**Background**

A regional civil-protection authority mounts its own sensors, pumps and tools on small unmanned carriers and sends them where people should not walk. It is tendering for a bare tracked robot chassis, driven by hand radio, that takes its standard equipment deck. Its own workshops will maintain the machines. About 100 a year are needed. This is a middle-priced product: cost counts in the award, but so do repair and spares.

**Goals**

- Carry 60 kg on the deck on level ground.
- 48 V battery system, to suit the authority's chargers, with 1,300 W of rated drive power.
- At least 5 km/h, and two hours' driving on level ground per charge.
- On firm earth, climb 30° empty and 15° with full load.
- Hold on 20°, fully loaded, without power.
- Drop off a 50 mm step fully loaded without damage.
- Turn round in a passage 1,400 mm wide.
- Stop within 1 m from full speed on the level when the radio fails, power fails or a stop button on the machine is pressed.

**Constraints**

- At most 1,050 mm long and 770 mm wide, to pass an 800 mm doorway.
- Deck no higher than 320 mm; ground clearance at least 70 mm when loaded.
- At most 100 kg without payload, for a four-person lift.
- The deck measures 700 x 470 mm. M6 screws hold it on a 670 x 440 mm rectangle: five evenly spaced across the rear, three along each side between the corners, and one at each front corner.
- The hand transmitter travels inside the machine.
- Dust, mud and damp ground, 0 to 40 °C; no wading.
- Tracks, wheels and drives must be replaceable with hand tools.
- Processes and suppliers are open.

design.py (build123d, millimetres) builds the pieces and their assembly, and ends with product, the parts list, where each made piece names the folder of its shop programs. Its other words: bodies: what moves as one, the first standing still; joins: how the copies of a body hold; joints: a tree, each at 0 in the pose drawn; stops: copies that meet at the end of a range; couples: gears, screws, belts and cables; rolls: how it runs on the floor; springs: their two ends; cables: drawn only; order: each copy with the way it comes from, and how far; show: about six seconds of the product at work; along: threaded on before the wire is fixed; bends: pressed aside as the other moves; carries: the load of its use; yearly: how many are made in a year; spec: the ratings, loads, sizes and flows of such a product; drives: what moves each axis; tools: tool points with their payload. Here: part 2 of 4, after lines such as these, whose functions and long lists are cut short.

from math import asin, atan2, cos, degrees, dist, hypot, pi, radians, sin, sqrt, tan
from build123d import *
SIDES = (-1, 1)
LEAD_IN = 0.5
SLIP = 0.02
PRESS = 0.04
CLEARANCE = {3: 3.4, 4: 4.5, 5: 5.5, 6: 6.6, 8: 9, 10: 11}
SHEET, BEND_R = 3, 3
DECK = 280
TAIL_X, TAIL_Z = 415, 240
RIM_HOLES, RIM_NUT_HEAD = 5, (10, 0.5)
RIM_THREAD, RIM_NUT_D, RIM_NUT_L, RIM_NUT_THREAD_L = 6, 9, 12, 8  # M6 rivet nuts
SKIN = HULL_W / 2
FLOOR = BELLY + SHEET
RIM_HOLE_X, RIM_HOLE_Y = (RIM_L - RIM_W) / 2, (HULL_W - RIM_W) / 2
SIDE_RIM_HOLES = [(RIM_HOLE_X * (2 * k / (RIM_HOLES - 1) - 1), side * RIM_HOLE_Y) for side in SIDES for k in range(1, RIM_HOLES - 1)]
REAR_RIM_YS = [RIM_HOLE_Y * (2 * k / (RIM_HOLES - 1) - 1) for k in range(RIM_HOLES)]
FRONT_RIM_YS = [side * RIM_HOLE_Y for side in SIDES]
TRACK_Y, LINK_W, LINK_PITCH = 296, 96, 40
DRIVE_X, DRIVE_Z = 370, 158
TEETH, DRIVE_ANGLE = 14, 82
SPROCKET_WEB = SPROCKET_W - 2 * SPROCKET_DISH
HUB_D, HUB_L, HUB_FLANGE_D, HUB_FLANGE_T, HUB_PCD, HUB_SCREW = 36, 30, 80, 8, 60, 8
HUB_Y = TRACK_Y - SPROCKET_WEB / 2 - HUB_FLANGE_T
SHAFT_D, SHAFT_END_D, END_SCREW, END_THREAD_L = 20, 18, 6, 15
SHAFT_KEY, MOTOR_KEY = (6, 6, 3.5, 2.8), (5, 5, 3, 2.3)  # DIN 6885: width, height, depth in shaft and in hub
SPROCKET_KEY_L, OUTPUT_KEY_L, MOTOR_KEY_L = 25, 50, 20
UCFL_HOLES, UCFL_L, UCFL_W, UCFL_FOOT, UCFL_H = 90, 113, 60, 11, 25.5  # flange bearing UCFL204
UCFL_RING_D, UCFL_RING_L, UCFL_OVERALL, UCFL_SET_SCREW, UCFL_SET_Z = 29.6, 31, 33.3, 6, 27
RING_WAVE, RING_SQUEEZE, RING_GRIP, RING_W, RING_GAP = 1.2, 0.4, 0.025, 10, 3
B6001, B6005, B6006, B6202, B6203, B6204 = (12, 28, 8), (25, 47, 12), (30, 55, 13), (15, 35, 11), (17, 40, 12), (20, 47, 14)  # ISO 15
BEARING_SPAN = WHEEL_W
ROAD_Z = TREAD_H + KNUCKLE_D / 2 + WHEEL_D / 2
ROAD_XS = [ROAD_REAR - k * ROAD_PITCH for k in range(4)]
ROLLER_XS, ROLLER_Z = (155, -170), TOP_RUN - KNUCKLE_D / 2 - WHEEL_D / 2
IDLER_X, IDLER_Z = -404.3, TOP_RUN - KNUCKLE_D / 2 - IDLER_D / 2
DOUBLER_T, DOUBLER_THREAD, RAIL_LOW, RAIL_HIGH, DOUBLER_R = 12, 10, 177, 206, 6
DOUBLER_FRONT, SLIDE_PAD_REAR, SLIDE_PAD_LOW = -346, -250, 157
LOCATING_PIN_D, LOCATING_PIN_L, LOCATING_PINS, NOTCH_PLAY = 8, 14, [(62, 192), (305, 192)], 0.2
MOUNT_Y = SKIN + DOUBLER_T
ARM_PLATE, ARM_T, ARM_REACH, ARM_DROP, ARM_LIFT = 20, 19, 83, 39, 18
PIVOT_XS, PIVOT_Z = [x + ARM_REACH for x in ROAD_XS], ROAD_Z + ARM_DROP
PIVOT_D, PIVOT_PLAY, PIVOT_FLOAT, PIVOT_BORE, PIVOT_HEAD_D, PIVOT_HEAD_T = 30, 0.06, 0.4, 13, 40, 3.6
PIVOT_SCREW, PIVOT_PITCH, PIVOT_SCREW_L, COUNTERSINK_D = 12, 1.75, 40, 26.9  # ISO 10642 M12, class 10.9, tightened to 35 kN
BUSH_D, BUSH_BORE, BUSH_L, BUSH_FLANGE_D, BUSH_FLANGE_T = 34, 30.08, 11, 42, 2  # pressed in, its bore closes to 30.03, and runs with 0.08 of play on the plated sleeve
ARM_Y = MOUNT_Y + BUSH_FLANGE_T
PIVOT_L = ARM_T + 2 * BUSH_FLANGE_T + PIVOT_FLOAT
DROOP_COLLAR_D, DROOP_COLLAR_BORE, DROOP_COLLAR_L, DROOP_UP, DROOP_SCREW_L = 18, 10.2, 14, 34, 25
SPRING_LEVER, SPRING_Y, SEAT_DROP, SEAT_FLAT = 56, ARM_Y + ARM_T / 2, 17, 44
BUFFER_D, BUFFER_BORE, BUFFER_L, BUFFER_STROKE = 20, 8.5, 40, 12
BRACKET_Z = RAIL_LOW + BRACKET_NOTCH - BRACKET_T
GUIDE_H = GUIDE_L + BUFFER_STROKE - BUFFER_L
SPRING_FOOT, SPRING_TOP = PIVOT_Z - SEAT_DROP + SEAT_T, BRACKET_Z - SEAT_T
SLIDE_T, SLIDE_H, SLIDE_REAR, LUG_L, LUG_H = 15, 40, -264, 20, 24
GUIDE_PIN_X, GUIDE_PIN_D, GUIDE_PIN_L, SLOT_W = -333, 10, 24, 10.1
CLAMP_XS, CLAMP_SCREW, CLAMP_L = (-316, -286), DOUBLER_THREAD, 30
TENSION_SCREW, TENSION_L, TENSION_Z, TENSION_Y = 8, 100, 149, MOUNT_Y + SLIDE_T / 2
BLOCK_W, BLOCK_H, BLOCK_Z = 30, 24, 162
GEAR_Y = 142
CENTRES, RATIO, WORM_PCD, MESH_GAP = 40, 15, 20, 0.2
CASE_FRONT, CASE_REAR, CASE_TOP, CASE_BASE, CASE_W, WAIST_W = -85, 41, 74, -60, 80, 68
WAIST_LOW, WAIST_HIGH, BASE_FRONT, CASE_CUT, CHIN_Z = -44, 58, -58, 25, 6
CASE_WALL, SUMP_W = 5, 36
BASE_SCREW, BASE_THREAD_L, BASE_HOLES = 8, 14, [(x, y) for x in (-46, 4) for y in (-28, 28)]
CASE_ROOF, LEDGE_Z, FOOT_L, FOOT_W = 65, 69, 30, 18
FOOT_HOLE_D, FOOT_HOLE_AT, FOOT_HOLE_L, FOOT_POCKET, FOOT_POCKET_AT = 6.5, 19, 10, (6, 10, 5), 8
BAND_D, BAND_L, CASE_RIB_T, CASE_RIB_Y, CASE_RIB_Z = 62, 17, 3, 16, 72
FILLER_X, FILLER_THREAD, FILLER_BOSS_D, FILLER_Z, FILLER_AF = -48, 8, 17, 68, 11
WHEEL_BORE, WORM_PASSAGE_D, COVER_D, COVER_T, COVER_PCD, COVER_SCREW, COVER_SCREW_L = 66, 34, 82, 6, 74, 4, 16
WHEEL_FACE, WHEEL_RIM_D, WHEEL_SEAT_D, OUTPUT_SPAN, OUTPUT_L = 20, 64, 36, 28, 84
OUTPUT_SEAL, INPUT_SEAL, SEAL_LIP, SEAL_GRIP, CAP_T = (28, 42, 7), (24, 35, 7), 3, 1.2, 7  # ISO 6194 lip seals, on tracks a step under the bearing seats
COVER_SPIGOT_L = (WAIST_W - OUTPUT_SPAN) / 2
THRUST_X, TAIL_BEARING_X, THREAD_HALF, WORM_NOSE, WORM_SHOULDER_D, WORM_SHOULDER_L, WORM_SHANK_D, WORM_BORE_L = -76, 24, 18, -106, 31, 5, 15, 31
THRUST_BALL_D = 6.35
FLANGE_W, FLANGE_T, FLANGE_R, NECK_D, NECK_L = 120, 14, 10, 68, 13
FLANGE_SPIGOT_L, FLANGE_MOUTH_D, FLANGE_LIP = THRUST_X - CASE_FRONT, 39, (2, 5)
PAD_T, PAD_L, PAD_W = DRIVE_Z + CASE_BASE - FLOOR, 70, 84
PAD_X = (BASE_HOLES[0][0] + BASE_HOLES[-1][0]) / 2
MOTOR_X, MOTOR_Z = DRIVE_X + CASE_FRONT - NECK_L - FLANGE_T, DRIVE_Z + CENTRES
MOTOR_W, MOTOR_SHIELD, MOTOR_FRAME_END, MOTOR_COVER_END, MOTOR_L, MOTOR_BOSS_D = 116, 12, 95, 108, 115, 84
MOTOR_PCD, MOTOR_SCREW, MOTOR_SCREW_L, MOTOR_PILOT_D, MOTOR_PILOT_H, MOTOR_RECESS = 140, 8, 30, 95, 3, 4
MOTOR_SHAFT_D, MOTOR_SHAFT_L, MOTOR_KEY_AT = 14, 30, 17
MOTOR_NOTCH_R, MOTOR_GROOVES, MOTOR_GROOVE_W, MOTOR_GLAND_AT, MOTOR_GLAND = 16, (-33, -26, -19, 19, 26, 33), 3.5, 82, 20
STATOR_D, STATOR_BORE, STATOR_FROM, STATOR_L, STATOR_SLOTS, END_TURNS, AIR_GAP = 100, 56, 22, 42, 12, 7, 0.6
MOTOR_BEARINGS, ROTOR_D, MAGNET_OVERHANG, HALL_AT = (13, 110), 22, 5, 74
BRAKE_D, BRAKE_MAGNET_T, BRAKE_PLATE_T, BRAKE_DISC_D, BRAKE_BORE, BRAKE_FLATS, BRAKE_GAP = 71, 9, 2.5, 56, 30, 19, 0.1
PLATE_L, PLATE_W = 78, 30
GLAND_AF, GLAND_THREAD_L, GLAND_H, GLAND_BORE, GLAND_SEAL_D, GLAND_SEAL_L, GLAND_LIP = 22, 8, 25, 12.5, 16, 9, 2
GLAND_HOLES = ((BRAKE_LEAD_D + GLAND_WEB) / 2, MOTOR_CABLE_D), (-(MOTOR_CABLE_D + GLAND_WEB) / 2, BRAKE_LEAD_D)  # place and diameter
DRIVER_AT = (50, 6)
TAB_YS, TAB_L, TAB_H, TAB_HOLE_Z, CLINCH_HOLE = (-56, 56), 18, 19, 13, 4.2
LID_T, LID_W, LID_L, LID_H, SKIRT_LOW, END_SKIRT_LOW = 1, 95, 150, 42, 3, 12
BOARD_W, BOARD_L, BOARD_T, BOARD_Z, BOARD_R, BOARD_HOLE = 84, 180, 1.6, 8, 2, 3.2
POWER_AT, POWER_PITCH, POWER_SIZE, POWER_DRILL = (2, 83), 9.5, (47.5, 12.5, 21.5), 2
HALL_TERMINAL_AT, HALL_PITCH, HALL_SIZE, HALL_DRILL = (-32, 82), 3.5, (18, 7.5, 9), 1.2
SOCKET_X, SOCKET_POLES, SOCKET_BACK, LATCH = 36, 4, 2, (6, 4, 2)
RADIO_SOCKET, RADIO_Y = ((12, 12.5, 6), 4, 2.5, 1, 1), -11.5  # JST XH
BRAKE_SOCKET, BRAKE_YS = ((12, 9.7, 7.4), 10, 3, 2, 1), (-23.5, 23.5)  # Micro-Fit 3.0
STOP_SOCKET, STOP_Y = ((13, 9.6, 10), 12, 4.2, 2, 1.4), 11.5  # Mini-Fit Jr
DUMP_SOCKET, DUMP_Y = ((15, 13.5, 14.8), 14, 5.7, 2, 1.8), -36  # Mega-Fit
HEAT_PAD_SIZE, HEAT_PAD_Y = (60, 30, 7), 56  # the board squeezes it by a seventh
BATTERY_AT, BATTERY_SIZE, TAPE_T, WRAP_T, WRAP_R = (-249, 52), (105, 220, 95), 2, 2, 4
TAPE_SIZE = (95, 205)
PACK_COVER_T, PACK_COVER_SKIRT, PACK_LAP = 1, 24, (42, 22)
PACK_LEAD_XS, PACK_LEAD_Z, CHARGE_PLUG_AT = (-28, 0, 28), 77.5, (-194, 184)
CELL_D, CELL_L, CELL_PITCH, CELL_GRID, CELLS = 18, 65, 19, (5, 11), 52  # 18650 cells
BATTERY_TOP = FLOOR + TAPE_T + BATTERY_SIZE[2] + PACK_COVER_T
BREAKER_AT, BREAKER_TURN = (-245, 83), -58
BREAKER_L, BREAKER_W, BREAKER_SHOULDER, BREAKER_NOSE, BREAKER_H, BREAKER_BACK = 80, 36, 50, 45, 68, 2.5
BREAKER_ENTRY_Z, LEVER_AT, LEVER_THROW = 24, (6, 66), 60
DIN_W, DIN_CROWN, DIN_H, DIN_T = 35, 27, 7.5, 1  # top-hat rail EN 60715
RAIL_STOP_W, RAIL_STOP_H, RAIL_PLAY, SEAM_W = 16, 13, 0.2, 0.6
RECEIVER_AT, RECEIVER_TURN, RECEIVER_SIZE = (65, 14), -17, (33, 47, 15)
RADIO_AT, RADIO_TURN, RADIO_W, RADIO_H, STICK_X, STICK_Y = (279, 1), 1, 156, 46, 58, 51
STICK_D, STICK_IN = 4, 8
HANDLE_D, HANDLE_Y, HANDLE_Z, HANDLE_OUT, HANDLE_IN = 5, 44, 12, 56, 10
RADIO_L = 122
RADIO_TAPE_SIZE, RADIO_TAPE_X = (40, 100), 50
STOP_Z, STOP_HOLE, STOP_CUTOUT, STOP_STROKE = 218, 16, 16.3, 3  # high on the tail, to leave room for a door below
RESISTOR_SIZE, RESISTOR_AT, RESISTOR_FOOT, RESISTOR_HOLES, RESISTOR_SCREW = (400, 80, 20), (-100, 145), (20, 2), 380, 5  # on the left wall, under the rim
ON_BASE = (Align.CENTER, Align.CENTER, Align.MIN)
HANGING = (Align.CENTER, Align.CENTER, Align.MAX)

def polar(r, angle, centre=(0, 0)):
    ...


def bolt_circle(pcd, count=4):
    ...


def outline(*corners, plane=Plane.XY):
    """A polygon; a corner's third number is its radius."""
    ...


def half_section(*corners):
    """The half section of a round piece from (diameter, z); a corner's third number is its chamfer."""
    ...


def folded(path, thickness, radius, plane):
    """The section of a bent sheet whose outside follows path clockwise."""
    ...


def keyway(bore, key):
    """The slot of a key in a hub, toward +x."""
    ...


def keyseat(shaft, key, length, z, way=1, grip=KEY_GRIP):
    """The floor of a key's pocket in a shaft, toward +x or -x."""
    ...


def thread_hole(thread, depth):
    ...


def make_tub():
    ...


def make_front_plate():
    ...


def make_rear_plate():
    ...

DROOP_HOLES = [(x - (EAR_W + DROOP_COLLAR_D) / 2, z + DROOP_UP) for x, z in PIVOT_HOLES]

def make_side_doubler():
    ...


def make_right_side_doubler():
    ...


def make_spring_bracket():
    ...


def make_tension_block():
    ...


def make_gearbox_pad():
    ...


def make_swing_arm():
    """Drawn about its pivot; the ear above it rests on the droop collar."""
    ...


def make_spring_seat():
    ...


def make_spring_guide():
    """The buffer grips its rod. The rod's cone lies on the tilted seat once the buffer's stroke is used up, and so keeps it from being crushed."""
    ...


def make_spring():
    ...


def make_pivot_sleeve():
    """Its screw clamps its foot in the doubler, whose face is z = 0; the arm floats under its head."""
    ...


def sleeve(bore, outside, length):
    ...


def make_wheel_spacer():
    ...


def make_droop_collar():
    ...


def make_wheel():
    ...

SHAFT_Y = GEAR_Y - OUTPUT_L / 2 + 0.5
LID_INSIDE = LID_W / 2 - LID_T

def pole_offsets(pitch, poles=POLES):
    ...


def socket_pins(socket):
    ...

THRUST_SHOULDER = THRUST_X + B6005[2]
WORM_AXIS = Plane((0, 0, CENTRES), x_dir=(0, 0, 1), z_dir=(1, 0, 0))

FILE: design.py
def make_gearbox_housing():
    """Die-cast, with a ribbed roof between four feet."""
    chin, heel = CHIN_Z - (BASE_FRONT - CASE_FRONT), CASE_BASE + CASE_CUT
    foot_y, ends = (CASE_W - FOOT_W) / 2, ((CASE_FRONT, 1), (CASE_REAR, -1))
    middle, length = (CASE_FRONT + CASE_REAR) / 2, CASE_REAR - CASE_FRONT
    flanks = [Plane((0, way * WAIST_W / 2, 0), x_dir=(1, 0, 0), z_dir=(0, way, 0)) for way in SIDES]
    with BuildPart() as housing:
        extrude(outline((CASE_FRONT, CASE_ROOF), (CASE_FRONT, CHIN_Z), (BASE_FRONT, chin, 12), (BASE_FRONT, CASE_BASE, 3), (CASE_REAR - CASE_CUT, CASE_BASE, 5), (CASE_REAR, heel, 5),
                        (CASE_REAR, CASE_ROOF), plane=Plane.XZ), CASE_W / 2, both=True)
        with Locations([(0, way * CASE_W / 2, WAIST_LOW) for way in SIDES]):
            Box(-2 * CASE_FRONT, CASE_W - WAIST_W, WAIST_HIGH - WAIST_LOW, align=ON_BASE, mode=Mode.SUBTRACT)
        # the roof: two ledges, the feet, the band over the thrust bearing, ribs and the plug's boss
        with Locations([(middle, way * foot_y, CASE_ROOF) for way in SIDES]):
            Box(length, FOOT_W, LEDGE_Z - CASE_ROOF, align=ON_BASE)
        with BuildSketch(Plane.XY.offset(LEDGE_Z)):
            with Locations([(end + way * FOOT_L / 2, side * foot_y) for end, way in ends for side in SIDES]):
                RectangleRounded(FOOT_L, FOOT_W, 3)
        extrude(amount=CASE_TOP - LEDGE_Z)
        with Locations([(end + way * FOOT_HOLE_AT, side * foot_y, CASE_TOP) for end, way in ends for side in SIDES]):
            Hole(FOOT_HOLE_D / 2, FOOT_HOLE_L)
        with BuildSketch(Plane.XY.offset(CASE_TOP)):
            with Locations([(end + way * FOOT_POCKET_AT, side * foot_y) for end, way in ends for side in SIDES]):
                RectangleRounded(*FOOT_POCKET[:2], 2)
        extrude(amount=-FOOT_POCKET[2], mode=Mode.SUBTRACT)
        with BuildSketch(WORM_AXIS.offset(CASE_FRONT)):
            Circle(BAND_D / 2)
        extrude(amount=BAND_L)
        with BuildSketch(Plane.XY.offset(CASE_ROOF)):
            with Locations([(middle, way * CASE_RIB_Y) for way in SIDES]):
                Rectangle(length, CASE_RIB_T)
            with Locations([(end + way * BAND_L, 0) for end, way in ends]):
                Rectangle(CASE_RIB_T, CASE_W - 2 * FOOT_W)
        extrude(amount=CASE_RIB_Z - CASE_ROOF)
        with Locations((FILLER_X, 0, CASE_ROOF)):
            Cylinder(FILLER_BOSS_D / 2, FILLER_Z - CASE_ROOF, align=ON_BASE)
        with Locations((FILLER_X, 0, FILLER_Z)):
            Hole(FILLER_THREAD / 2, FILLER_Z - CENTRES)
        # the sump, the wheel's bore and the worm's
        front, rear, floor, ceiling, passage_end = BASE_FRONT + CASE_WALL, CASE_REAR - CASE_WALL, CASE_BASE + CASE_WALL, CASE_ROOF - CASE_WALL, TAIL_BEARING_X - 2
        extrude(outline((front, ceiling, 3), (front, floor, 3), (rear - CASE_CUT + 2, floor, 3), (rear, heel + 3, 3), (rear, CHIN_Z), (passage_end, CENTRES / 2), (passage_end, ceiling, 3), plane=Plane.XZ),
                SUMP_W / 2, both=True, mode=Mode.SUBTRACT)
        with Locations(Plane.XZ):
            Hole(WHEEL_BORE / 2)
        revolve(WORM_AXIS * half_section((0, CASE_FRONT), (B6005[1], CASE_FRONT), (B6005[1], THRUST_SHOULDER), (WORM_PASSAGE_D, THRUST_SHOULDER + 2), (WORM_PASSAGE_D, 0), (B6001[1], 0),
                                         (B6001[1], CASE_REAR), (0, CASE_REAR)), Axis(WORM_AXIS.origin, (1, 0, 0)), mode=Mode.SUBTRACT)
        with Locations(flanks), Locations(bolt_circle(COVER_PCD)):
            Hole(COVER_SCREW / 2, COVER_SCREW_L - COVER_T + 2)
        with Locations([Location((x, y, CASE_BASE), (180, 0, 0)) for x, y in BASE_HOLES]):
            add(thread_hole(BASE_SCREW, BASE_THREAD_L), mode=Mode.SUBTRACT)
    return housing.part


def make_filler_plug():
    """A breather: the air passes up its stem and out under its hexagon."""
    with BuildPart() as plug:
        revolve(half_section(*shank(FILLER_THREAD, FILLER_THREAD), (FILLER_AF + 3, 0), (FILLER_AF + 3, 1), (FILLER_AF - 1, 1), (FILLER_AF - 1, 3), (0, 3)), Axis.Z)
        with BuildSketch(Plane.XY.offset(3)):
            RegularPolygon(FILLER_AF / 2, 6, major_radius=False)
        extrude(amount=4)
        with Locations((0, 0, 3)):
            Hole(1.5, 2 * FILLER_THREAD)
        with Locations(Plane.YZ), Locations((0, 2)):
            Hole(0.75)
    return plug.part


def make_bearing_cover():
    seat_end, seal_end, mouth = B6006[2] - COVER_SPIGOT_L, COVER_T - SEAL_LIP, OUTPUT_SEAL[0] + 2
    with BuildPart() as cover:
        revolve(half_section((B6006[1], -COVER_SPIGOT_L), (WHEEL_BORE, -COVER_SPIGOT_L, 1), (WHEEL_BORE, 0), (COVER_D, 0), (COVER_D, COVER_T, 1),
                             (mouth, COVER_T), (mouth, seal_end), (OUTPUT_SEAL[1], seal_end), (OUTPUT_SEAL[1], seat_end), (B6006[1], seat_end)), Axis.Z)
        with Locations(bolt_circle(COVER_PCD)):
            Hole(CLEARANCE[COVER_SCREW] / 2)
    return cover.part


def make_motor_flange():
    """Its spigot clamps the worm's thrust bearing, and its recess centres the motor."""
    face = NECK_L + FLANGE_T
    recess, lip = face - MOTOR_RECESS, INPUT_SEAL[0] + 3
    with BuildPart() as flange:
        with BuildSketch(Plane.XY.offset(NECK_L)):
            RectangleRounded(FLANGE_W, FLANGE_W, FLANGE_R)
        extrude(amount=FLANGE_T)
        revolve(half_section((0, -FLANGE_SPIGOT_L), (B6005[1], -FLANGE_SPIGOT_L), (B6005[1], 0), (BAND_D, 0), (BAND_D, NECK_L / 2), (NECK_D, NECK_L), (0, NECK_L)), Axis.Z)
        revolve(half_section((0, -FLANGE_SPIGOT_L), (FLANGE_MOUTH_D, -FLANGE_SPIGOT_L), (FLANGE_MOUTH_D, FLANGE_LIP[0]), (lip, FLANGE_LIP[0]), (lip, FLANGE_LIP[1]),
                             (INPUT_SEAL[1], FLANGE_LIP[1]), (INPUT_SEAL[1], recess, LEAD_IN), (MOTOR_PILOT_D, recess), (MOTOR_PILOT_D, face - LEAD_IN), (MOTOR_PILOT_D + 1, face), (0, face)),
                Axis.Z, mode=Mode.SUBTRACT)
        with Locations(bolt_circle(MOTOR_PCD)):
            Hole(MOTOR_SCREW / 2)
    return flange.part


def make_worm():
    shoulder_end, tail, floor = THRUST_SHOULDER + WORM_SHOULDER_L, TAIL_BEARING_X + B6001[2], WORM_NOSE + WORM_BORE_L
    with BuildPart() as worm:
        revolve(half_section((MOTOR_SHAFT_D, WORM_NOSE, LEAD_IN), (INPUT_SEAL[0], WORM_NOSE, 1), (INPUT_SEAL[0], THRUST_X), (B6005[0], THRUST_X), (B6005[0], THRUST_SHOULDER),
                             (WORM_SHOULDER_D, THRUST_SHOULDER), (WORM_SHOULDER_D, shoulder_end), (WORM_SHANK_D, shoulder_end + 8),
                             (WORM_SHANK_D, -THREAD_HALF - 2), (WORM_PCD, -THREAD_HALF), (WORM_PCD, THREAD_HALF), (WORM_SHANK_D, THREAD_HALF + 2),
                             (WORM_SHANK_D, TAIL_BEARING_X), (B6001[0], TAIL_BEARING_X), (B6001[0], tail, LEAD_IN), (0, tail), (0, floor), (MOTOR_SHAFT_D, floor)), Axis.Z)
        extrude(Plane.XY.offset(WORM_NOSE) * keyway(MOTOR_SHAFT_D, MOTOR_KEY), WORM_BORE_L, dir=(0, 0, 1), mode=Mode.SUBTRACT)
    return worm.part


def thrust_ring(ring, mode):
    with BuildPart() as race:
        add(ring(B6005))
        with Locations((0, 0, B6005[2] / 2)):
            Torus((B6005[0] + B6005[1]) / 4, THRUST_BALL_D / 2 + SLIP * (mode == Mode.SUBTRACT), mode=mode)
    return race.part


def make_worm_wheel():
    """A bronze rim cast on the hub; its throat wraps the worm."""
    with BuildPart() as wheel:
        Cylinder(WHEEL_RIM_D / 2, WHEEL_FACE)
        Torus(CENTRES, WORM_PCD / 2 + MESH_GAP, mode=Mode.SUBTRACT)
        Hole(WHEEL_SEAT_D / 2)
    return wheel.part


def make_output_hub():
    end, span = OUTPUT_L / 2, OUTPUT_SPAN / 2
    seat_end = span + B6006[2]
    with BuildPart() as hub:
        revolve(half_section((SHAFT_END_D, 0), (WHEEL_SEAT_D, 0), (WHEEL_SEAT_D, span), (B6006[0], span), (B6006[0], seat_end), (OUTPUT_SEAL[0], seat_end), (OUTPUT_SEAL[0], end, 1),
                             (SHAFT_END_D, end, 0.3)), Axis.Z)
        mirror(about=Plane.XY)
        extrude(keyway(SHAFT_END_D, SHAFT_KEY), end, both=True, mode=Mode.SUBTRACT)
    return hub.part


# ---- Bought: the motor, with its shaft along +z from the flange and its gland toward +x

def motor_section(width, grooves=()):
    with BuildSketch() as section:
        RectangleRounded(width, width, FLANGE_R)
        with Locations(bolt_circle(MOTOR_PCD + 8)):
            RectangleRounded(2 * MOTOR_NOTCH_R, 2 * MOTOR_NOTCH_R, MOTOR_NOTCH_R - 2, mode=Mode.SUBTRACT)
        for y in grooves:
            with PolarLocations(width / 2, 4), Locations((0, y)):
                Rectangle(2 * MOTOR_GROOVE_W, MOTOR_GROOVE_W, mode=Mode.SUBTRACT)
    return section.sketch


def make_motor_frame():
    with BuildPart() as frame:
        with BuildSketch():
            RectangleRounded(FLANGE_W, FLANGE_W, FLANGE_R)
        extrude(amount=-MOTOR_SHIELD)
        Cylinder((MOTOR_PILOT_D - SLIP) / 2, MOTOR_PILOT_H, align=ON_BASE)
        extrude(motor_section(FLANGE_W - 2), -MOTOR_SHIELD - 4)
        extrude(motor_section(MOTOR_W, MOTOR_GROOVES), -MOTOR_FRAME_END)
        revolve(half_section((0, MOTOR_PILOT_H), (B6203[0] + 1, MOTOR_PILOT_H), (B6203[0] + 1, -1), (B6203[1], -1), (B6203[1], -MOTOR_BEARINGS[0]), (STATOR_D, -MOTOR_BEARINGS[0]),
                             (STATOR_D, -MOTOR_FRAME_END), (0, -MOTOR_FRAME_END)), Axis.Z, mode=Mode.SUBTRACT)
        with Locations(bolt_circle(MOTOR_PCD)):
            Hole(CLEARANCE[MOTOR_SCREW] / 2)
        with Locations(Plane.YZ.offset(MOTOR_W / 2)), Locations((0, -MOTOR_GLAND_AT)):
            Hole(MOTOR_GLAND / 2, MOTOR_W / 4)
    return frame.part


def make_motor_cover():
    with BuildPart() as cover:
        extrude(Plane.XY.offset(-MOTOR_FRAME_END) * motor_section(FLANGE_W - 2), MOTOR_FRAME_END - MOTOR_COVER_END)
        chamfer(cover.edges().group_by(Axis.Z)[0], 1)
        revolve(half_section((0, -MOTOR_COVER_END), (MOTOR_BOSS_D + 6, -MOTOR_COVER_END), (MOTOR_BOSS_D, -MOTOR_L, 1), (0, -MOTOR_L)), Axis.Z)
        revolve(half_section((0, -MOTOR_FRAME_END), (B6203[1], -MOTOR_FRAME_END), (B6203[1], -MOTOR_BEARINGS[1]), (B6203[1] - 8, -MOTOR_BEARINGS[1]),
                             (B6203[1] - 8, -MOTOR_BEARINGS[1] - 2), (0, -MOTOR_BEARINGS[1] - 2)), Axis.Z, mode=Mode.SUBTRACT)
        with Locations([(x, y, -MOTOR_COVER_END) for x, y in bolt_circle(STATOR_D + 2)]):
            Cylinder(3.5, 3, align=HANGING)
        with BuildSketch(Plane.XY.offset(-MOTOR_COVER_END - 3)):
            with Locations(bolt_circle(STATOR_D + 2)):
                RegularPolygon(1.5, 6, major_radius=False)
        extrude(amount=2, mode=Mode.SUBTRACT)
    return cover.part


def stator_slots():
    with BuildSketch() as slots:
        with PolarLocations((STATOR_D + STATOR_BORE) / 4 - 2, STATOR_SLOTS):
            Trapezoid(14, 13, 75, rotation=90)
    return slots.sketch


def make_motor_stator():
    with BuildPart() as stator:
        with BuildSketch(Plane.XY.offset(-STATOR_FROM)):
            Circle(STATOR_D / 2)
            Circle(STATOR_BORE / 2, mode=Mode.SUBTRACT)
            add(stator_slots(), mode=Mode.SUBTRACT)
        extrude(amount=-STATOR_L)
    return stator.part


def make_motor_winding():
    with BuildPart() as winding:
        extrude(Plane.XY.offset(-STATOR_FROM) * stator_slots(), -STATOR_L)
        for low in (-STATOR_FROM, -STATOR_FROM - STATOR_L - END_TURNS):
            revolve(half_section((STATOR_BORE + 3, low), (STATOR_D - 10, low), (STATOR_D - 10, low + END_TURNS), (STATOR_BORE + 3, low + END_TURNS)), Axis.Z)
    return winding.part


BRAKE_FACES = [BRAKE_MAGNET_T - MOTOR_FRAME_END + k * (BRAKE_PLATE_T + BRAKE_GAP) for k in range(4)]  # of magnet, armature, disc and counter plate


def make_motor_rotor():
    """Its magnets reach past the stator to the Hall sensors, and two flats drive the brake's disc."""
    journal, magnets, shaft = B6203[0] - SLIP, STATOR_BORE - 2 * AIR_GAP, MOTOR_SHAFT_D - SLIP
    front, rear, magnets_end = -MOTOR_BEARINGS[0], B6203[2] - MOTOR_BEARINGS[1], -STATOR_FROM - STATOR_L - MAGNET_OVERHANG
    with BuildPart() as rotor:
        revolve(half_section((0, MOTOR_SHAFT_L), (shaft, MOTOR_SHAFT_L, LEAD_IN), (shaft, MOTOR_PILOT_H), (journal, MOTOR_PILOT_H), (journal, front), (ROTOR_D, front), (ROTOR_D, -STATOR_FROM),
                             (magnets, -STATOR_FROM), (magnets, magnets_end), (ROTOR_D, magnets_end), (ROTOR_D, rear), (journal, rear), (journal, -MOTOR_BEARINGS[1]), (0, -MOTOR_BEARINGS[1])), Axis.Z)
        with Locations([(way * ROTOR_D / 2, 0, rear) for way in SIDES]):
            Box(ROTOR_D - BRAKE_FLATS, ROTOR_D, BRAKE_FACES[2] - rear, align=ON_BASE, mode=Mode.SUBTRACT)
        extrude(keyseat(MOTOR_SHAFT_D, MOTOR_KEY, MOTOR_KEY_L, MOTOR_KEY_AT), MOTOR_KEY[1], mode=Mode.SUBTRACT)
    return rotor.part


def make_brake_magnet():
    """With the counter plate on three pillars."""
    with BuildPart() as magnet:
        with Locations((0, 0, -MOTOR_FRAME_END)):
            Cylinder(BRAKE_D / 2, BRAKE_MAGNET_T, align=ON_BASE)
            with PolarLocations((BRAKE_D + BRAKE_DISC_D) / 4, 3):
                Cylinder(2.5, MOTOR_FRAME_END + BRAKE_FACES[3], align=ON_BASE)
        with Locations((0, 0, BRAKE_FACES[3])):
            Cylinder(BRAKE_D / 2, BRAKE_PLATE_T, align=HANGING)
        Hole(BRAKE_BORE / 2)
    return magnet.part


def make_brake_armature():
    with BuildPart() as armature:
        with BuildSketch(Plane.XY.offset(BRAKE_FACES[1])):
            Circle(BRAKE_D / 2)
            Circle(BRAKE_BORE / 2, mode=Mode.SUBTRACT)
            with PolarLocations((BRAKE_D + BRAKE_DISC_D) / 4, 3):
                Circle(2.5, mode=Mode.SUBTRACT)
        extrude(amount=-BRAKE_PLATE_T)
    return armature.part


def make_brake_disc():
    with BuildSketch() as bore:
        Circle(ROTOR_D / 2)
        Rectangle(BRAKE_FLATS, ROTOR_D, mode=Mode.INTERSECT)
    with BuildPart() as disc:
        with BuildSketch(Plane.XY.offset(BRAKE_FACES[2])):
            Circle(BRAKE_DISC_D / 2)
            add(bore.sketch, mode=Mode.SUBTRACT)
        extrude(amount=-BRAKE_PLATE_T)
    return disc.part


def make_motor_bearing():
    return sleeve(*B6203)


def make_hall_board():
    with BuildPart() as board:
        with BuildSketch(Plane.XY.offset(-HALL_AT)):
            Circle(STATOR_D / 2 - 6)
            Circle(BRAKE_BORE / 2, mode=Mode.SUBTRACT)
        extrude(amount=BOARD_T)
        with Locations((0, 0, BOARD_T - HALL_AT)):
            with PolarLocations(STATOR_BORE / 2 - 4, 3):
                Box(3, 4, 3, align=ON_BASE)
        with Locations((0, 0, -HALL_AT)):
            with PolarLocations(STATOR_D / 2 - 10, 3, 60):
                Cylinder(3, MOTOR_FRAME_END - HALL_AT, align=HANGING)
    return board.part


def make_rating_plate():
    with BuildPart() as plate:
        with BuildSketch(Plane.XZ.offset(MOTOR_W / 2)):
            with Locations((0, -(MOTOR_SHIELD + MOTOR_FRAME_END + 4) / 2)):
                RectangleRounded(PLATE_W, PLATE_L - 2, 2)
        extrude(amount=0.5)
    return plate.part


# ---- Bought: supply, radio and terminals

def make_battery_wrap():
    with BuildPart() as room:
        with Locations((0, 0, WRAP_T)):
            Box(*[size - 2 * WRAP_T for size in BATTERY_SIZE], align=ON_BASE)
        fillet(room.edges(), WRAP_R - WRAP_T)
    with BuildPart() as wrap:
        Box(*BATTERY_SIZE, align=ON_BASE)
        fillet(wrap.edges(), WRAP_R)
        add(room.part, mode=Mode.SUBTRACT)
        with Locations([(x, BATTERY_SIZE[1] / 2, PACK_LEAD_Z) for x in PACK_LEAD_XS]):
            Cylinder(3.5, 4 * WRAP_T, rotation=(90, 0, 0), mode=Mode.SUBTRACT)
    return wrap.part


def make_battery_cover():
    """A sheet over the top and down both long sides, with a slanted lap near one end."""
    half_w, half_l, top = BATTERY_SIZE[0] / 2 + PACK_COVER_T, BATTERY_SIZE[1] / 2 - WRAP_R, BATTERY_SIZE[2] + PACK_COVER_T
    flat = half_w - WRAP_R - PACK_COVER_T
    with BuildPart() as cover:
        extrude(folded([(-half_w, top - PACK_COVER_SKIRT), (-half_w, top), (half_w, top), (half_w, top - PACK_COVER_SKIRT)], PACK_COVER_T, WRAP_R, Plane.XZ), half_l, both=True)
        extrude(outline((-flat, -half_l), (flat, -half_l), (flat, PACK_LAP[1] - half_l), (-flat, PACK_LAP[0] - half_l), plane=Plane.XY.offset(top)), PACK_COVER_T, dir=(0, 0, 1))
    return cover.part


def make_charge_plug():
    """XT60, with its cap on."""
    with BuildPart() as plug:
        Box(22, 16, 8, align=ON_BASE)
        chamfer(plug.edges().filter_by(Axis.X).group_by(Axis.Y)[0], 2)
    return plug.part


def make_battery_cells():
    """Thirteen groups of four between two holders."""
    with BuildPart() as cells:
        with Locations([(x, y, WRAP_T + 2) for y in pole_offsets(CELL_PITCH, CELL_GRID[1]) for x in pole_offsets(CELL_PITCH, CELL_GRID[0])][:CELLS]):
            Cylinder(CELL_D / 2, CELL_L, align=ON_BASE)
        with Locations((0, 0, WRAP_T), (0, 0, WRAP_T + 2 + CELL_L)):
            Box(CELL_GRID[0] * CELL_PITCH, CELL_GRID[1] * CELL_PITCH, 2, align=ON_BASE)
    return cells.part


def make_battery_board():
    with BuildPart() as board:
        with Locations((0, 40, WRAP_T + 4 + CELL_L)):
            Box(65, 110, 4, align=ON_BASE)
            Box(50, 80, 12, align=ON_BASE)
    return board.part


def make_battery_tape():
    with BuildPart() as tape:
        Box(*TAPE_SIZE, TAPE_T, align=ON_BASE)
    return tape.part


def make_din_rail():
    """A tab is turned up at each end, so that the breaker can't slide off."""
    crown, brim, half = DIN_CROWN / 2, DIN_W / 2, BREAKER_W / 2 + RAIL_PLAY
    with BuildPart() as rail:
        extrude(outline((0, 0), (crown, 0), (crown, DIN_H - DIN_T), (brim, DIN_H - DIN_T), (brim, DIN_H), (crown - DIN_T, DIN_H), (crown - DIN_T, DIN_T), (0, DIN_T), plane=Plane.XZ), BREAKER_W / 2, both=True)
        mirror(about=Plane.YZ)
        extrude(folded([(half + DIN_T, RAIL_STOP_H), (half + DIN_T, 0), (-half - DIN_T, 0), (-half - DIN_T, RAIL_STOP_H)], DIN_T, DIN_T, Plane.YZ), RAIL_STOP_W / 2, both=True)
    return rail.part


def make_breaker():
    """Two poles side by side, with a seam between them; the pack's leads enter at -x."""
    end, nose, brim, poles = BREAKER_L / 2, BREAKER_NOSE / 2, DIN_W / 2, [way * BREAKER_W / 4 for way in SIDES]
    with BuildPart() as breaker:
        extrude(outline((0, DIN_H), (brim, DIN_H), (brim, DIN_H - DIN_T), (brim - 0.6, DIN_H - DIN_T), (brim, BREAKER_BACK), (end, BREAKER_BACK), (end, BREAKER_SHOULDER, 2),
                        (nose, BREAKER_SHOULDER + 2), (nose, BREAKER_H, 1), (0, BREAKER_H), plane=Plane.XZ), BREAKER_W / 2, both=True)
        with Locations([(end - 9, y, BREAKER_SHOULDER) for y in poles]):
            Hole(3.5, 6)
        with Locations([(end - 9, y, BREAKER_SHOULDER - 6) for y in poles]):
            Cylinder(3, 2, align=ON_BASE)
            with Locations((0, 0, 2)):
                Box(6, 1, 2, mode=Mode.SUBTRACT)
        extrude(outline((0, BREAKER_H - 1), (nose - 1, BREAKER_H - 1), (nose - 1, BREAKER_SHOULDER + 1), (end - 1, BREAKER_SHOULDER - 1), (end - 1, 0), (end + 1, 0), (end + 1, BREAKER_H + 1), (0, BREAKER_H + 1),
                        plane=Plane.XZ), SEAM_W / 2, both=True, mode=Mode.SUBTRACT)
        with Locations([(end, y, BREAKER_ENTRY_Z) for y in poles]):
            Box(16, 9, 9, mode=Mode.SUBTRACT)
        mirror(about=Plane.YZ)
        with Locations((LEVER_AT[0], 0, LEVER_AT[1])):
            Cylinder(8.2, BREAKER_W - 5.6, rotation=(90, 0, 0), mode=Mode.SUBTRACT)
    return breaker.part


def make_breaker_lever():
    with BuildPart() as lever:
        with Locations(Location((LEVER_AT[0], 0, LEVER_AT[1]), (0, -LEVER_THROW / 2, 0))):
            Cylinder(8, BREAKER_W - 6, rotation=(90, 0, 0))
            with Locations([(0, way * BREAKER_W / 4, 0) for way in SIDES]):
                Box(4, 9, 13, align=ON_BASE)
            with Locations((0, 0, 13)):
                Box(5, BREAKER_W - 2, 4, align=ON_BASE)
    return lever.part


def make_receiver():
    width, length, height = RECEIVER_SIZE
    with BuildPart() as receiver:
        Box(width, length, height, align=ON_BASE)
        chamfer(receiver.edges().group_by(Axis.Z)[-1], 2)
        with Locations((width / 2, 0, height / 2)):
            Box(12, length - 14, 9, mode=Mode.SUBTRACT)
        with Locations([(x, -length / 2, height / 2) for x in (-8, 4)]):
            Cylinder(2, 8, rotation=(90, 0, 0))
    return receiver.part


def make_servo_plugs():
    with BuildPart() as plugs:
        with Locations((RECEIVER_SIZE[0] / 2 - 6, 0, RECEIVER_SIZE[2] / 2)):
            Box(20, RECEIVER_SIZE[1] - 14, 9, align=(Align.MIN, Align.CENTER, Align.CENTER))
            with Locations([(20, y, 0) for y in pole_offsets(5, 6)]):
                Box(24, 0.6, 10, mode=Mode.SUBTRACT)
    return plugs.part


def make_transmitter_case():
    """Face up, with its top edge on x = 0; two trims lie by each stick, and two keys on each side of the display."""
    with BuildPart() as case:
        extrude(outline((0, -RADIO_W / 2, 8), (RADIO_L, -RADIO_W / 2, 12), (RADIO_L, RADIO_W / 2, 12), (0, RADIO_W / 2, 8)), RADIO_H, dir=(0, 0, 1))
        fillet(case.edges().group_by(Axis.Z)[-1], 5)
        with Locations(Location((RADIO_L, 0, 0), (0, 45, 0))):
            Box(32, 2 * RADIO_W, 32, mode=Mode.SUBTRACT)
        with Locations([(STICK_X, way * STICK_Y, RADIO_H) for way in SIDES]):
            Cone(26, 24, 3, align=ON_BASE)
            Cylinder(20, 8, mode=Mode.SUBTRACT)
            with Locations((0, 0, -4)):
                Cone(12, 6, 6, align=ON_BASE)
            with Locations((0, 0, 2)):
                Hole(STICK_D / 2, STICK_IN)
        with Locations((STICK_X, 0, RADIO_H)):
            Box(12, 10, 5, align=ON_BASE)
            with Locations((0, -17), (0, 17)):
                Box(16, 5, 3, align=ON_BASE)
        with Locations([(STICK_X + 30, way * STICK_Y, RADIO_H) for way in SIDES]):
            Box(5, 16, 3, align=ON_BASE)
        with Locations((RADIO_L - 20, 0, RADIO_H)):
            Box(26, 70, 2, mode=Mode.SUBTRACT)
            with GridLocations(11, 2 * STICK_Y, 2, 2):
                Box(7, 14, 2, align=ON_BASE)
        with Locations((0, 0, 22)):
            Cone(6, 9, 26, rotation=(0, 90, 0), align=HANGING)
        with Locations([along_x(0, way * HANDLE_Y, HANDLE_Z, -1) for way in SIDES]):
            Hole(HANDLE_D / 2, HANDLE_IN)
    return case.part


def make_transmitter_tape():
    with BuildPart() as tape:
        Box(*RADIO_TAPE_SIZE, TAPE_T, align=ON_BASE)
    return tape.part


def make_transmitter_fascia():
    """The bright band at the top of the face, with its two knobs and two long switches."""
    with BuildPart() as fascia:
        with BuildSketch(Plane.XY.offset(RADIO_H)):
            with Locations((18, 0)):
                RectangleRounded(24, RADIO_W - 8, 5)
        extrude(amount=2)
        with BuildSketch(Plane.XY.offset(RADIO_H)):
            with Locations((26, 0)):
                RectangleRounded(40, 56, 7)
        extrude(amount=5)
        with Locations([(22, way * 14, RADIO_H) for way in SIDES]):
            Cylinder(6, 14, align=ON_BASE)
        with Locations([(22, way * 67, RADIO_H) for way in SIDES]):
            Cone(4, 2.5, 16, align=ON_BASE)
        with Locations([(8, way * STICK_Y, RADIO_H + 4) for way in SIDES]):
            Cone(3, 4, 46, rotation=(0, 90, 0), align=HANGING)
    return fascia.part


def make_transmitter_handle():
    with BuildPart() as handle:
        with BuildLine(Plane.XY.offset(HANDLE_Z)) as path:
            FilletPolyline((HANDLE_IN, -HANDLE_Y), (-HANDLE_OUT, -HANDLE_Y), (-HANDLE_OUT, HANDLE_Y), (HANDLE_IN, HANDLE_Y), radius=8)
        with BuildSketch(Plane(path.line @ 0, z_dir=path.line % 0)):
            Circle((HANDLE_D + PRESS) / 2)
        sweep()
    return handle.part


def make_transmitter_stick():
    with BuildPart() as stick:
        revolve(half_section((0, -STICK_IN), (STICK_D + PRESS, -STICK_IN), (STICK_D + PRESS, 8), (9, 10), (9, 26, 1), (0, 26)), Axis.Z)
    return stick.part


def make_stop_switch():
    """The body of a 16 mm stop button with its collar; the wall's outer face is z = 0."""
    with BuildPart() as switch:
        revolve(half_section((0, -30), (STOP_HOLE, -30, 1), (STOP_HOLE, 0), (22, 0), (22, 6, 1), (10.2, 6), (10.2, -6), (0, -6)), Axis.Z)
    return switch.part


def make_stop_mushroom():
    with BuildPart() as mushroom:
        revolve(half_section((0, STOP_STROKE - 6), (10, STOP_STROKE - 6), (10, 6 + STOP_STROKE), (30, 6 + STOP_STROKE), (30, 15), (22, 18), (0, 19)), Axis.Z)
    return mushroom.part


def make_stop_nut():
    return hex_nut(STOP_HOLE, 20, 4)


def terminal_strip(size, pitch, drill):
    """Its wires enter from +y."""
    with BuildPart() as strip:
        Box(*size, align=ON_BASE)
        chamfer(strip.edges().group_by(Axis.Z)[-1].filter_by(Axis.X), size[1] / 6)
        with Locations([(x, 0, size[2]) for x in pole_offsets(pitch)]):
            Hole(pitch * 0.32, size[2] / 5)
        with Locations([(x, size[1] / 2, size[2] / 3) for x in pole_offsets(pitch)]):
            Box(pitch * 0.7, size[1] * 0.8, pitch * 0.7, mode=Mode.SUBTRACT)
        with Locations([(x, 0) for x in pole_offsets(pitch)]):
            Cylinder(drill / 2 - 0.15, 4, align=HANGING)
    return strip.part


def make_power_terminal():
    return terminal_strip(POWER_SIZE, POWER_PITCH, POWER_DRILL)


def make_hall_terminal():
    return terminal_strip(HALL_SIZE, HALL_PITCH, HALL_DRILL)


def socket_mouth(socket):
    """Where the lead leaves its plug, from the middle of the pins."""
    (length, _, _), plug_l, *_ = socket
    return socket_pins(socket)[0][0] - SOCKET_BACK + length + plug_l


def lying_socket(socket):
    """With its plug in it; the lead leaves toward +x, and a plug of two rows has a latch on top."""
    (length, width, height), plug_l, _, rows, drill = socket
    front = socket_mouth(socket) - plug_l
    with BuildPart() as housing:
        with Locations((front - length / 2, 0, 0)):
            Box(length, width, height, align=ON_BASE)
        with Locations((front + plug_l / 2, 0, 1)):
            Box(plug_l, width - 2, height - 2, align=ON_BASE)
        if rows > 1:
            with Locations((front + plug_l / 2, 0, height - 1)):
                Box(*LATCH, align=ON_BASE)
        with Locations(socket_pins(socket)):
            Cylinder(drill / 2 - 0.15, 3.5, align=HANGING)
    return housing.part


def make_signal_socket():
    return lying_socket(RADIO_SOCKET)


def make_brake_socket():
    return lying_socket(BRAKE_SOCKET)


def make_stop_socket():
    return lying_socket(STOP_SOCKET)


def make_resistor_socket():
    return lying_socket(DUMP_SOCKET)


def make_braking_resistor():
    """In a ribbed aluminium case with a foot at each end, which holds its thermostat and thermal fuse too; it lies on z = 0."""
    length, width, height = RESISTOR_SIZE
    case_l = length - 2 * RESISTOR_FOOT[0]
    with BuildPart() as resistor:
        Box(case_l, width, height, align=ON_BASE)
        chamfer(resistor.edges().group_by(Axis.Z)[-1].filter_by(Axis.X), 3)
        with Locations([(0, y, height) for y in pole_offsets(7, 9)]):
            Box(case_l, 2, 2, mode=Mode.SUBTRACT)
        with BuildSketch():
            RectangleRounded(length, width, 3)
        extrude(amount=RESISTOR_FOOT[1])
        with Locations([(way * RESISTOR_HOLES / 2, 0) for way in SIDES]):
            Hole(CLEARANCE[RESISTOR_SCREW] / 2)
    return resistor.part


def make_heat_pad():
    with BuildPart() as pad:
        Box(*HEAT_PAD_SIZE, align=ON_BASE)
    return pad.part


# ---- Bought: standard parts

def ring_split(bearing):
    return bearing[0] + 0.32 * (bearing[1] - bearing[0])


def inner_ring(bearing):
    with BuildPart() as ring:
        revolve(half_section((bearing[0], 0, 0.3), (ring_split(bearing), 0), (ring_split(bearing), bearing[2]), (bearing[0], bearing[2], 0.3)), Axis.Z)
    return ring.part


def outer_ring(bearing):
    """With its balls and seals."""
    with BuildPart() as ring:
        revolve(half_section((ring_split(bearing) + 0.5, 0), (bearing[1], 0, 0.3), (bearing[1], bearing[2], 0.3), (ring_split(bearing) + 0.5, bearing[2])), Axis.Z)
    return ring.part


def tolerance_ring(bearing):
    with BuildPart() as ring:
        add(washer(bearing[1] - RING_GRIP, bearing[1] + 2 * RING_WAVE, RING_W))
        with Locations((bearing[1] / 2, 0)):
            Box(4 * RING_WAVE, RING_GAP, RING_W, align=ON_BASE, mode=Mode.SUBTRACT)
    return ring.part


def make_flange_bearing_housing():
    lobe = (UCFL_L - UCFL_HOLES) / 2
    with BuildPart() as housing:
        with BuildSketch():
            Polygon(*[polar(r, angle, (0, y)) for r, y, angle in ((UCFL_W / 2, 0, 24), (lobe, UCFL_HOLES / 2, 24), (lobe, UCFL_HOLES / 2, 156), (UCFL_W / 2, 0, 156),
                                                                 (UCFL_W / 2, 0, 204), (lobe, -UCFL_HOLES / 2, 204), (lobe, -UCFL_HOLES / 2, 336), (UCFL_W / 2, 0, 336))], align=None)
            with Locations([(0, way * UCFL_HOLES / 2) for way in SIDES]):
                Circle(lobe)
        extrude(amount=UCFL_FOOT)
        revolve(half_section((0, 0), (UCFL_W, 0), (UCFL_W, UCFL_H, 3), (0, UCFL_H)), Axis.Z)
        Hole(UCFL_RING_D / 2 + 0.25)
        with Locations([(0, way * UCFL_HOLES / 2) for way in SIDES]):
            Hole(6)
    return housing.part


def make_flange_bearing_ring():
    with BuildPart() as ring:
        add(sleeve(SHAFT_D, UCFL_RING_D, UCFL_RING_L))
        with Locations(Location((UCFL_RING_D / 2, 0, UCFL_SET_Z), (0, 90, 0))):
            Hole(UCFL_SET_SCREW / 2, UCFL_RING_D / 2)
    return ring.part


def set_screw(d, length):
    with BuildPart() as screw:
        revolve(half_section(*shank(d, length), (0, 0)), Axis.Z)
        with BuildSketch():
            RegularPolygon(d / 4, 6, major_radius=False)
        extrude(amount=-length / 2, mode=Mode.SUBTRACT)
    return screw.part


def make_bush():
    with BuildPart() as bush:
        revolve(half_section((BUSH_BORE, BUSH_FLANGE_T - BUSH_L), (BUSH_D + PRESS, BUSH_FLANGE_T - BUSH_L, LEAD_IN), (BUSH_D + PRESS, 0), (BUSH_FLANGE_D, 0), (BUSH_FLANGE_D, BUSH_FLANGE_T),
                             (BUSH_BORE, BUSH_FLANGE_T, LEAD_IN)), Axis.Z)
    return bush.part

def make_buffer():
    return sleeve(BUFFER_BORE, BUFFER_D, BUFFER_L)


def lip_seal(size):
    bore, outside, width = size
    with BuildPart() as seal:
        revolve(half_section((bore + 3, 0), (outside, 0), (outside, width, 0.3), (outside - 2.5, width), (outside - 2.5, 1.5), (bore + 4, 1.5), (bore + 4, width - 1.5),
                             (bore + 1, width - 1.5), (bore - SEAL_GRIP, width - 2.3), (bore - SEAL_GRIP, width - 2.8)), Axis.Z)
    return seal.part


def make_sealing_cap():
    with BuildPart() as cap:
        revolve(half_section((0, 0), (B6001[1], 0), (B6001[1], -CAP_T, LEAD_IN), (B6001[1] - 4, -CAP_T), (B6001[1] - 4, -2), (0, -2)), Axis.Z)
    return cap.part


def parallel_key(key, length):
    """It lies along z on the plane x = 0."""
    with BuildPart() as bar:
        extrude(keyseat(2 * key[2], key, length, 0, grip=0), key[1])
    return bar.part


def dowel(diameter, length):
    with BuildPart() as pin:
        Cylinder(diameter / 2, length, align=ON_BASE)
        chamfer(pin.edges().filter_by(GeomType.CIRCLE), diameter / 10)
    return pin.part


def shank(d, length):
    return (0, -length), (d, -length, min(0.6, 0.12 * d)), (d, 0)


def cap_screw(d, length):
    head, socket = {4: (7, 3), 6: (10, 5), 8: (13, 6), 10: (16, 8)}[d]  # ISO 4762
    with BuildPart() as screw:
        revolve(half_section(*shank(d, length), (head, 0), (head, d, d / 12), (0, d)), Axis.Z)
        with BuildSketch(Plane.XY.offset(d)):
            RegularPolygon(socket / 2, 6, major_radius=False)
        extrude(amount=-0.55 * d, mode=Mode.SUBTRACT)
    return screw.part


def button_screw(d, length):
    head, socket = {3: (5.7, 2), 5: (9.5, 3), 8: (14, 5)}[d]  # ISO 7380
    height = 0.55 * d
    with BuildPart() as screw:
        revolve(half_section(*shank(d, length), (head, 0), (head, 0.15 * height), (0.9 * head, 0.4 * height), (0.7 * head, 0.75 * height), (0.45 * head, height), (0, height)), Axis.Z)
        with BuildSketch(Plane.XY.offset(height)):
            RegularPolygon(socket / 2, 6, major_radius=False)
        extrude(amount=-0.6 * height, mode=Mode.SUBTRACT)
    return screw.part


def make_pivot_screw():
    with BuildPart() as screw:
        cone = (COUNTERSINK_D - PIVOT_SCREW) / 2
        revolve(half_section(*shank(PIVOT_SCREW, PIVOT_SCREW_L)[:2], (PIVOT_SCREW, -cone), (COUNTERSINK_D, 0), (0, 0)), Axis.Z)
        with BuildSketch():
            RegularPolygon(4, 6, major_radius=False)
        extrude(amount=-4.5, mode=Mode.SUBTRACT)
    return screw.part


def make_rim_nut():
    head, height = RIM_NUT_HEAD
    mouth, thread_from = RIM_THREAD + 1, RIM_NUT_THREAD_L - RIM_NUT_L
    with BuildPart() as nut:
        revolve(half_section((RIM_THREAD, -RIM_NUT_L), (RIM_NUT_D, -RIM_NUT_L, LEAD_IN), (RIM_NUT_D, 0), (head, 0), (head, height), (mouth, height), (mouth, thread_from), (RIM_THREAD, thread_from)), Axis.Z)
    return nut.part


def hex_bolt(d, length):
    flats, height = {8: (13, 5.3), 10: (16, 6.4)}[d]  # ISO 4017
    with BuildPart() as bolt:
        with BuildSketch():
            RegularPolygon(flats / 2, 6, major_radius=False)
        extrude(amount=height)
        revolve(half_section(*shank(d, length), (0, 0)), Axis.Z)
    return bolt.part


def hex_nut(d, flats, height, insert=0):
    with BuildPart() as nut:
        with BuildSketch():
            RegularPolygon(flats / 2, 6, major_radius=False)
        extrude(amount=height)
        Cylinder(flats / 2 - 0.6, height + insert, align=ON_BASE)
        Hole(d / 2)
    return nut.part


def washer(bore, outside, thickness):
    with BuildPart() as disc:
        Cylinder(outside / 2, thickness, align=ON_BASE)
        Hole(bore / 2)
    return disc.part


def make_clinch_nut():
    with BuildPart() as nut:
        revolve(half_section((3, -0.9), (CLINCH_HOLE, -0.9), (CLINCH_HOLE, 0), (6.3, 0), (6.3, 1.5), (3, 1.5)), Axis.Z)
    return nut.part


def make_standoff():
    with BuildPart() as standoff:
        Cylinder(CLINCH_HOLE / 2, BOARD_Z, align=ON_BASE)
        Hole(3 / 2)
    return standoff.part


GLAND_SEAL_AT = GLAND_H - GLAND_LIP - GLAND_SEAL_L


def make_gland():
    seal_end, cap = GLAND_SEAL_AT + GLAND_SEAL_L, GLAND_AF - 0.5
    with BuildPart() as body:
        revolve(half_section((0, -GLAND_THREAD_L), (MOTOR_GLAND, -GLAND_THREAD_L, LEAD_IN), (MOTOR_GLAND, 5.5), (cap, 5.5, LEAD_IN), (cap, GLAND_H - 4), (GLAND_SEAL_D, GLAND_H), (0, GLAND_H)), Axis.Z)
        for low, height in ((0, 3.5), (7, 9)):
            with BuildSketch(Plane.XY.offset(low)):
                RegularPolygon(GLAND_AF / 2, 6, major_radius=False)
            extrude(amount=height)
        Hole(GLAND_BORE / 2)
        with Locations((0, 0, seal_end)):
            Cylinder(GLAND_SEAL_D / 2, GLAND_SEAL_L, align=HANGING, mode=Mode.SUBTRACT)
    return body.part


def make_gland_seal():
    with BuildPart() as seal:
        with BuildSketch(Plane.XY.offset(GLAND_SEAL_AT)):
            Circle(GLAND_SEAL_D / 2)
            for x, diameter in GLAND_HOLES:
                with Locations((x, 0)):
                    Circle(diameter / 2, mode=Mode.SUBTRACT)
        extrude(amount=GLAND_SEAL_L)
    return seal.part


# ---- Places

def outward(side, x, y, z, turn=0):
    """z points out of that side of the hull, and x is turned up by turn."""
    return Location(Plane((x, side * y, z), x_dir=(cos(radians(turn)), 0, sin(radians(turn))), z_dir=(0, side, 0)))


def upright(side, x, y, z, thickness):
    """A plate on edge along the hull, with its inner face at y."""
    return Location(Plane((x, side * y + (thickness if side > 0 else 0), z), x_dir=(1, 0, 0), z_dir=(0, -1, 0)))


def along_x(x, y, z, way=1, toward=(0, 1, 0)):
    return Location(Plane((x, y, z), x_dir=toward, z_dir=(way, 0, 0)))


FLIP = Rot(180, 0, 0)
RIM_NUTS = {"Tub-1": SIDE_RIM_HOLES, "Front plate-1": [(-RIM_HOLE_X, y) for y in FRONT_RIM_YS], "Rear plate-1": [(RIM_HOLE_X, y) for y in REAR_RIM_YS]}
STATIONS = [(side, x) for side in SIDES for x in PIVOT_XS]
ROAD_WHEELS = [outward(side, x, TRACK_Y, ROAD_Z) for side in SIDES for x in ROAD_XS]
ROLLERS = [outward(side, x, TRACK_Y, ROLLER_Z) for side in SIDES for x in ROLLER_XS]
IDLERS = [outward(side, IDLER_X, TRACK_Y, IDLER_Z) for side in SIDES]
SHAFTS = [outward(side, DRIVE_X, SHAFT_Y, DRIVE_Z, DRIVE_ANGLE) for side in SIDES]
HUBS = [outward(side, DRIVE_X, HUB_Y, DRIVE_Z, DRIVE_ANGLE) for side in SIDES]
SHAFT_ENDS = [end for side, hub in zip(SIDES, HUBS) for end in (outward(side, DRIVE_X, GEAR_Y - OUTPUT_L / 2, DRIVE_Z) * FLIP, hub * Pos(0, 0, HUB_L))]
HUB_SCREWS = [hub * Pos(x, y, HUB_FLANGE_T + SPROCKET_WEB) for hub in HUBS for x, y in bolt_circle(HUB_PCD)]
FLANGE_BEARINGS = [outward(side, DRIVE_X, MOUNT_Y, DRIVE_Z) for side in SIDES]
FLANGE_BEARING_FEET = [place * Pos(0, way * UCFL_HOLES / 2, UCFL_FOOT) for place in FLANGE_BEARINGS for way in SIDES]
PIVOTS = [outward(side, x, MOUNT_Y, PIVOT_Z) for side, x in STATIONS]
DROOP_STOPS = [outward(side, x, MOUNT_Y, z) for side in SIDES for x, z in DROOP_HOLES]
GUIDES = [Pos(x - SPRING_LEVER, side * SPRING_Y, BRACKET_Z) * FLIP for side, x in STATIONS]
CLAMPS = [outward(side, x, MOUNT_Y + SLIDE_T, IDLER_Z) for side in SIDES for x in CLAMP_XS]
TENSIONERS = [along_x(DOUBLER_FRONT, side * TENSION_Y, TENSION_Z, -1) for side in SIDES]
GEARBOXES = [Pos(DRIVE_X, side * GEAR_Y, DRIVE_Z) for side in SIDES]
OUTPUTS = [box * outward(1, 0, 0, 0, DRIVE_ANGLE) for box in GEARBOXES]
COVERS = [box * outward(way, 0, WAIST_W / 2, 0) for box in GEARBOXES for way in SIDES]
WORMS = [box * along_x(0, 0, CENTRES, toward=(0, 0, 1)) for box in GEARBOXES]
FLANGES = [box * along_x(CASE_FRONT, 0, CENTRES, -1) for box in GEARBOXES]
MOTORS = [along_x(MOTOR_X, side * GEAR_Y, MOTOR_Z, toward=(0, -side, 0)) for side in SIDES]
GLANDS = [motor * Location((MOTOR_W / 2, 0, -MOTOR_GLAND_AT), (0, 90, 0)) for motor in MOTORS]
ROTORS = [worm * Pos(0, 0, MOTOR_X - DRIVE_X) for worm in WORMS]
DRIVER = Pos(*DRIVER_AT, FLOOR)
ON_BOARD = DRIVER * Pos(0, 0, BOARD_Z + BOARD_T)
TABS = [DRIVER * along_x(way * LID_INSIDE, y, TAB_HOLE_Z, way) for way in SIDES for y in TAB_YS]
BATTERY = Pos(*BATTERY_AT, FLOOR + TAPE_T)
BREAKER = Pos(*BREAKER_AT, BATTERY_TOP) * Rot(0, 0, BREAKER_TURN)
CHARGE_PLUG = Location((*CHARGE_PLUG_AT, FLOOR), (0, 0, -35))
RECEIVER = Pos(*RECEIVER_AT, FLOOR + LID_H) * Rot(0, 0, RECEIVER_TURN)
RADIO = Pos(*RADIO_AT, FLOOR + TAPE_T) * Rot(0, 0, RADIO_TURN)
STOP = along_x(TAIL_X, 0, STOP_Z)
RESISTOR = outward(SIDES[1], RESISTOR_AT[0], SHEET - SKIN, RESISTOR_AT[1])
RESISTOR_FEET = [RESISTOR * Pos(way * RESISTOR_HOLES / 2, 0) for way in SIDES]


def bearing_places(wheels, bearing):
    return [wheel * Pos(0, 0, z) for wheel in wheels for z in (-BEARING_SPAN / 2, BEARING_SPAN / 2 - bearing[2])]


def placed(places, piece, at=Location()):
    return [place * at * piece for place in places]


if __name__ == "__main__":
    assembly = Compound(children=[
        Location() * make_tub(),  # Tub-1
        Location() * make_front_plate(),  # Front plate-1
        Location() * make_rear_plate(),  # Rear plate-1
        *placed([Pos(x, y, DECK) for holes in RIM_NUTS.values() for x, y in holes], make_rim_nut()),  # Rim nut
        upright(SIDES[0], 0, SKIN, 0, DOUBLER_T) * make_side_doubler(),  # Side doubler-1
        upright(SIDES[1], 0, SKIN, 0, DOUBLER_T) * make_right_side_doubler(),  # Right side doubler-1
        *placed([outward(side, x, MOUNT_Y - LOCATING_PIN_L - LEAD_IN, z) for side in SIDES for x, z in LOCATING_PINS], dowel(LOCATING_PIN_D, LOCATING_PIN_L)),  # Locating pin
        *placed([Location((x - SPRING_LEVER, side * SKIN, BRACKET_Z), (0, 0, 90 - 90 * side)) for side, x in STATIONS], make_spring_bracket()),  # Spring bracket
        *placed([along_x(DOUBLER_FRONT + (DOUBLER_T if side < 0 else 0), side * SKIN, BLOCK_Z, side, (0, side, 0)) for side in SIDES], make_tension_block()),  # Tension block
        *placed(GEARBOXES, make_gearbox_pad(), Pos(PAD_X, 0, CASE_BASE - PAD_T)),  # Gearbox pad
        *placed(DROOP_STOPS, make_droop_collar()),  # Droop collar
        *placed(DROOP_STOPS, cap_screw(DOUBLER_THREAD, DROOP_SCREW_L), Pos(0, 0, DROOP_COLLAR_L)),  # Droop screw
        *placed([outward(side, GUIDE_PIN_X, SKIN + 1, IDLER_Z) for side in SIDES], dowel(GUIDE_PIN_D, GUIDE_PIN_L)),  # Guide pin
        *placed([upright(side, x, ARM_Y, PIVOT_Z, ARM_T) for side, x in STATIONS], make_swing_arm()),  # Swing arm
        *placed([place for side, x in STATIONS for place in (outward(side, x, ARM_Y, PIVOT_Z) * FLIP, outward(side, x, ARM_Y + ARM_T, PIVOT_Z))], make_bush()),  # Bush
        *placed(PIVOTS, make_pivot_sleeve()),  # Pivot sleeve
        *placed(PIVOTS, make_pivot_screw(), Pos(0, 0, PIVOT_L + PIVOT_HEAD_T)),  # Pivot screw
        *placed([Pos(x - SPRING_LEVER, side * SPRING_Y, PIVOT_Z - SEAT_DROP) for side, x in STATIONS], make_spring_seat()),  # Spring seat
        *placed([Pos(x - SPRING_LEVER, side * SPRING_Y, SPRING_FOOT) for side, x in STATIONS], make_spring()),  # Spring
        *placed(GUIDES, make_spring_guide()),  # Spring guide
        *placed(GUIDES, make_buffer(), Pos(0, 0, GUIDE_H)),  # Buffer
        *placed(ROAD_WHEELS + ROLLERS, make_wheel()),  # Wheel
        *placed(bearing_places(ROAD_WHEELS + ROLLERS, B6202), tolerance_ring(B6202), Pos(0, 0, (B6202[2] - RING_W) / 2)),  # Wheel tolerance ring
        *placed(bearing_places(ROAD_WHEELS + ROLLERS, B6202), outer_ring(B6202)),  # Wheel bearing outer ring
        *placed(bearing_places(ROAD_WHEELS + ROLLERS, B6202), inner_ring(B6202)),  # Wheel bearing inner ring
        *placed(ROAD_WHEELS + ROLLERS, make_wheel_spacer(), Pos(0, 0, B6202[2] - BEARING_SPAN / 2)),  # Wheel spacer
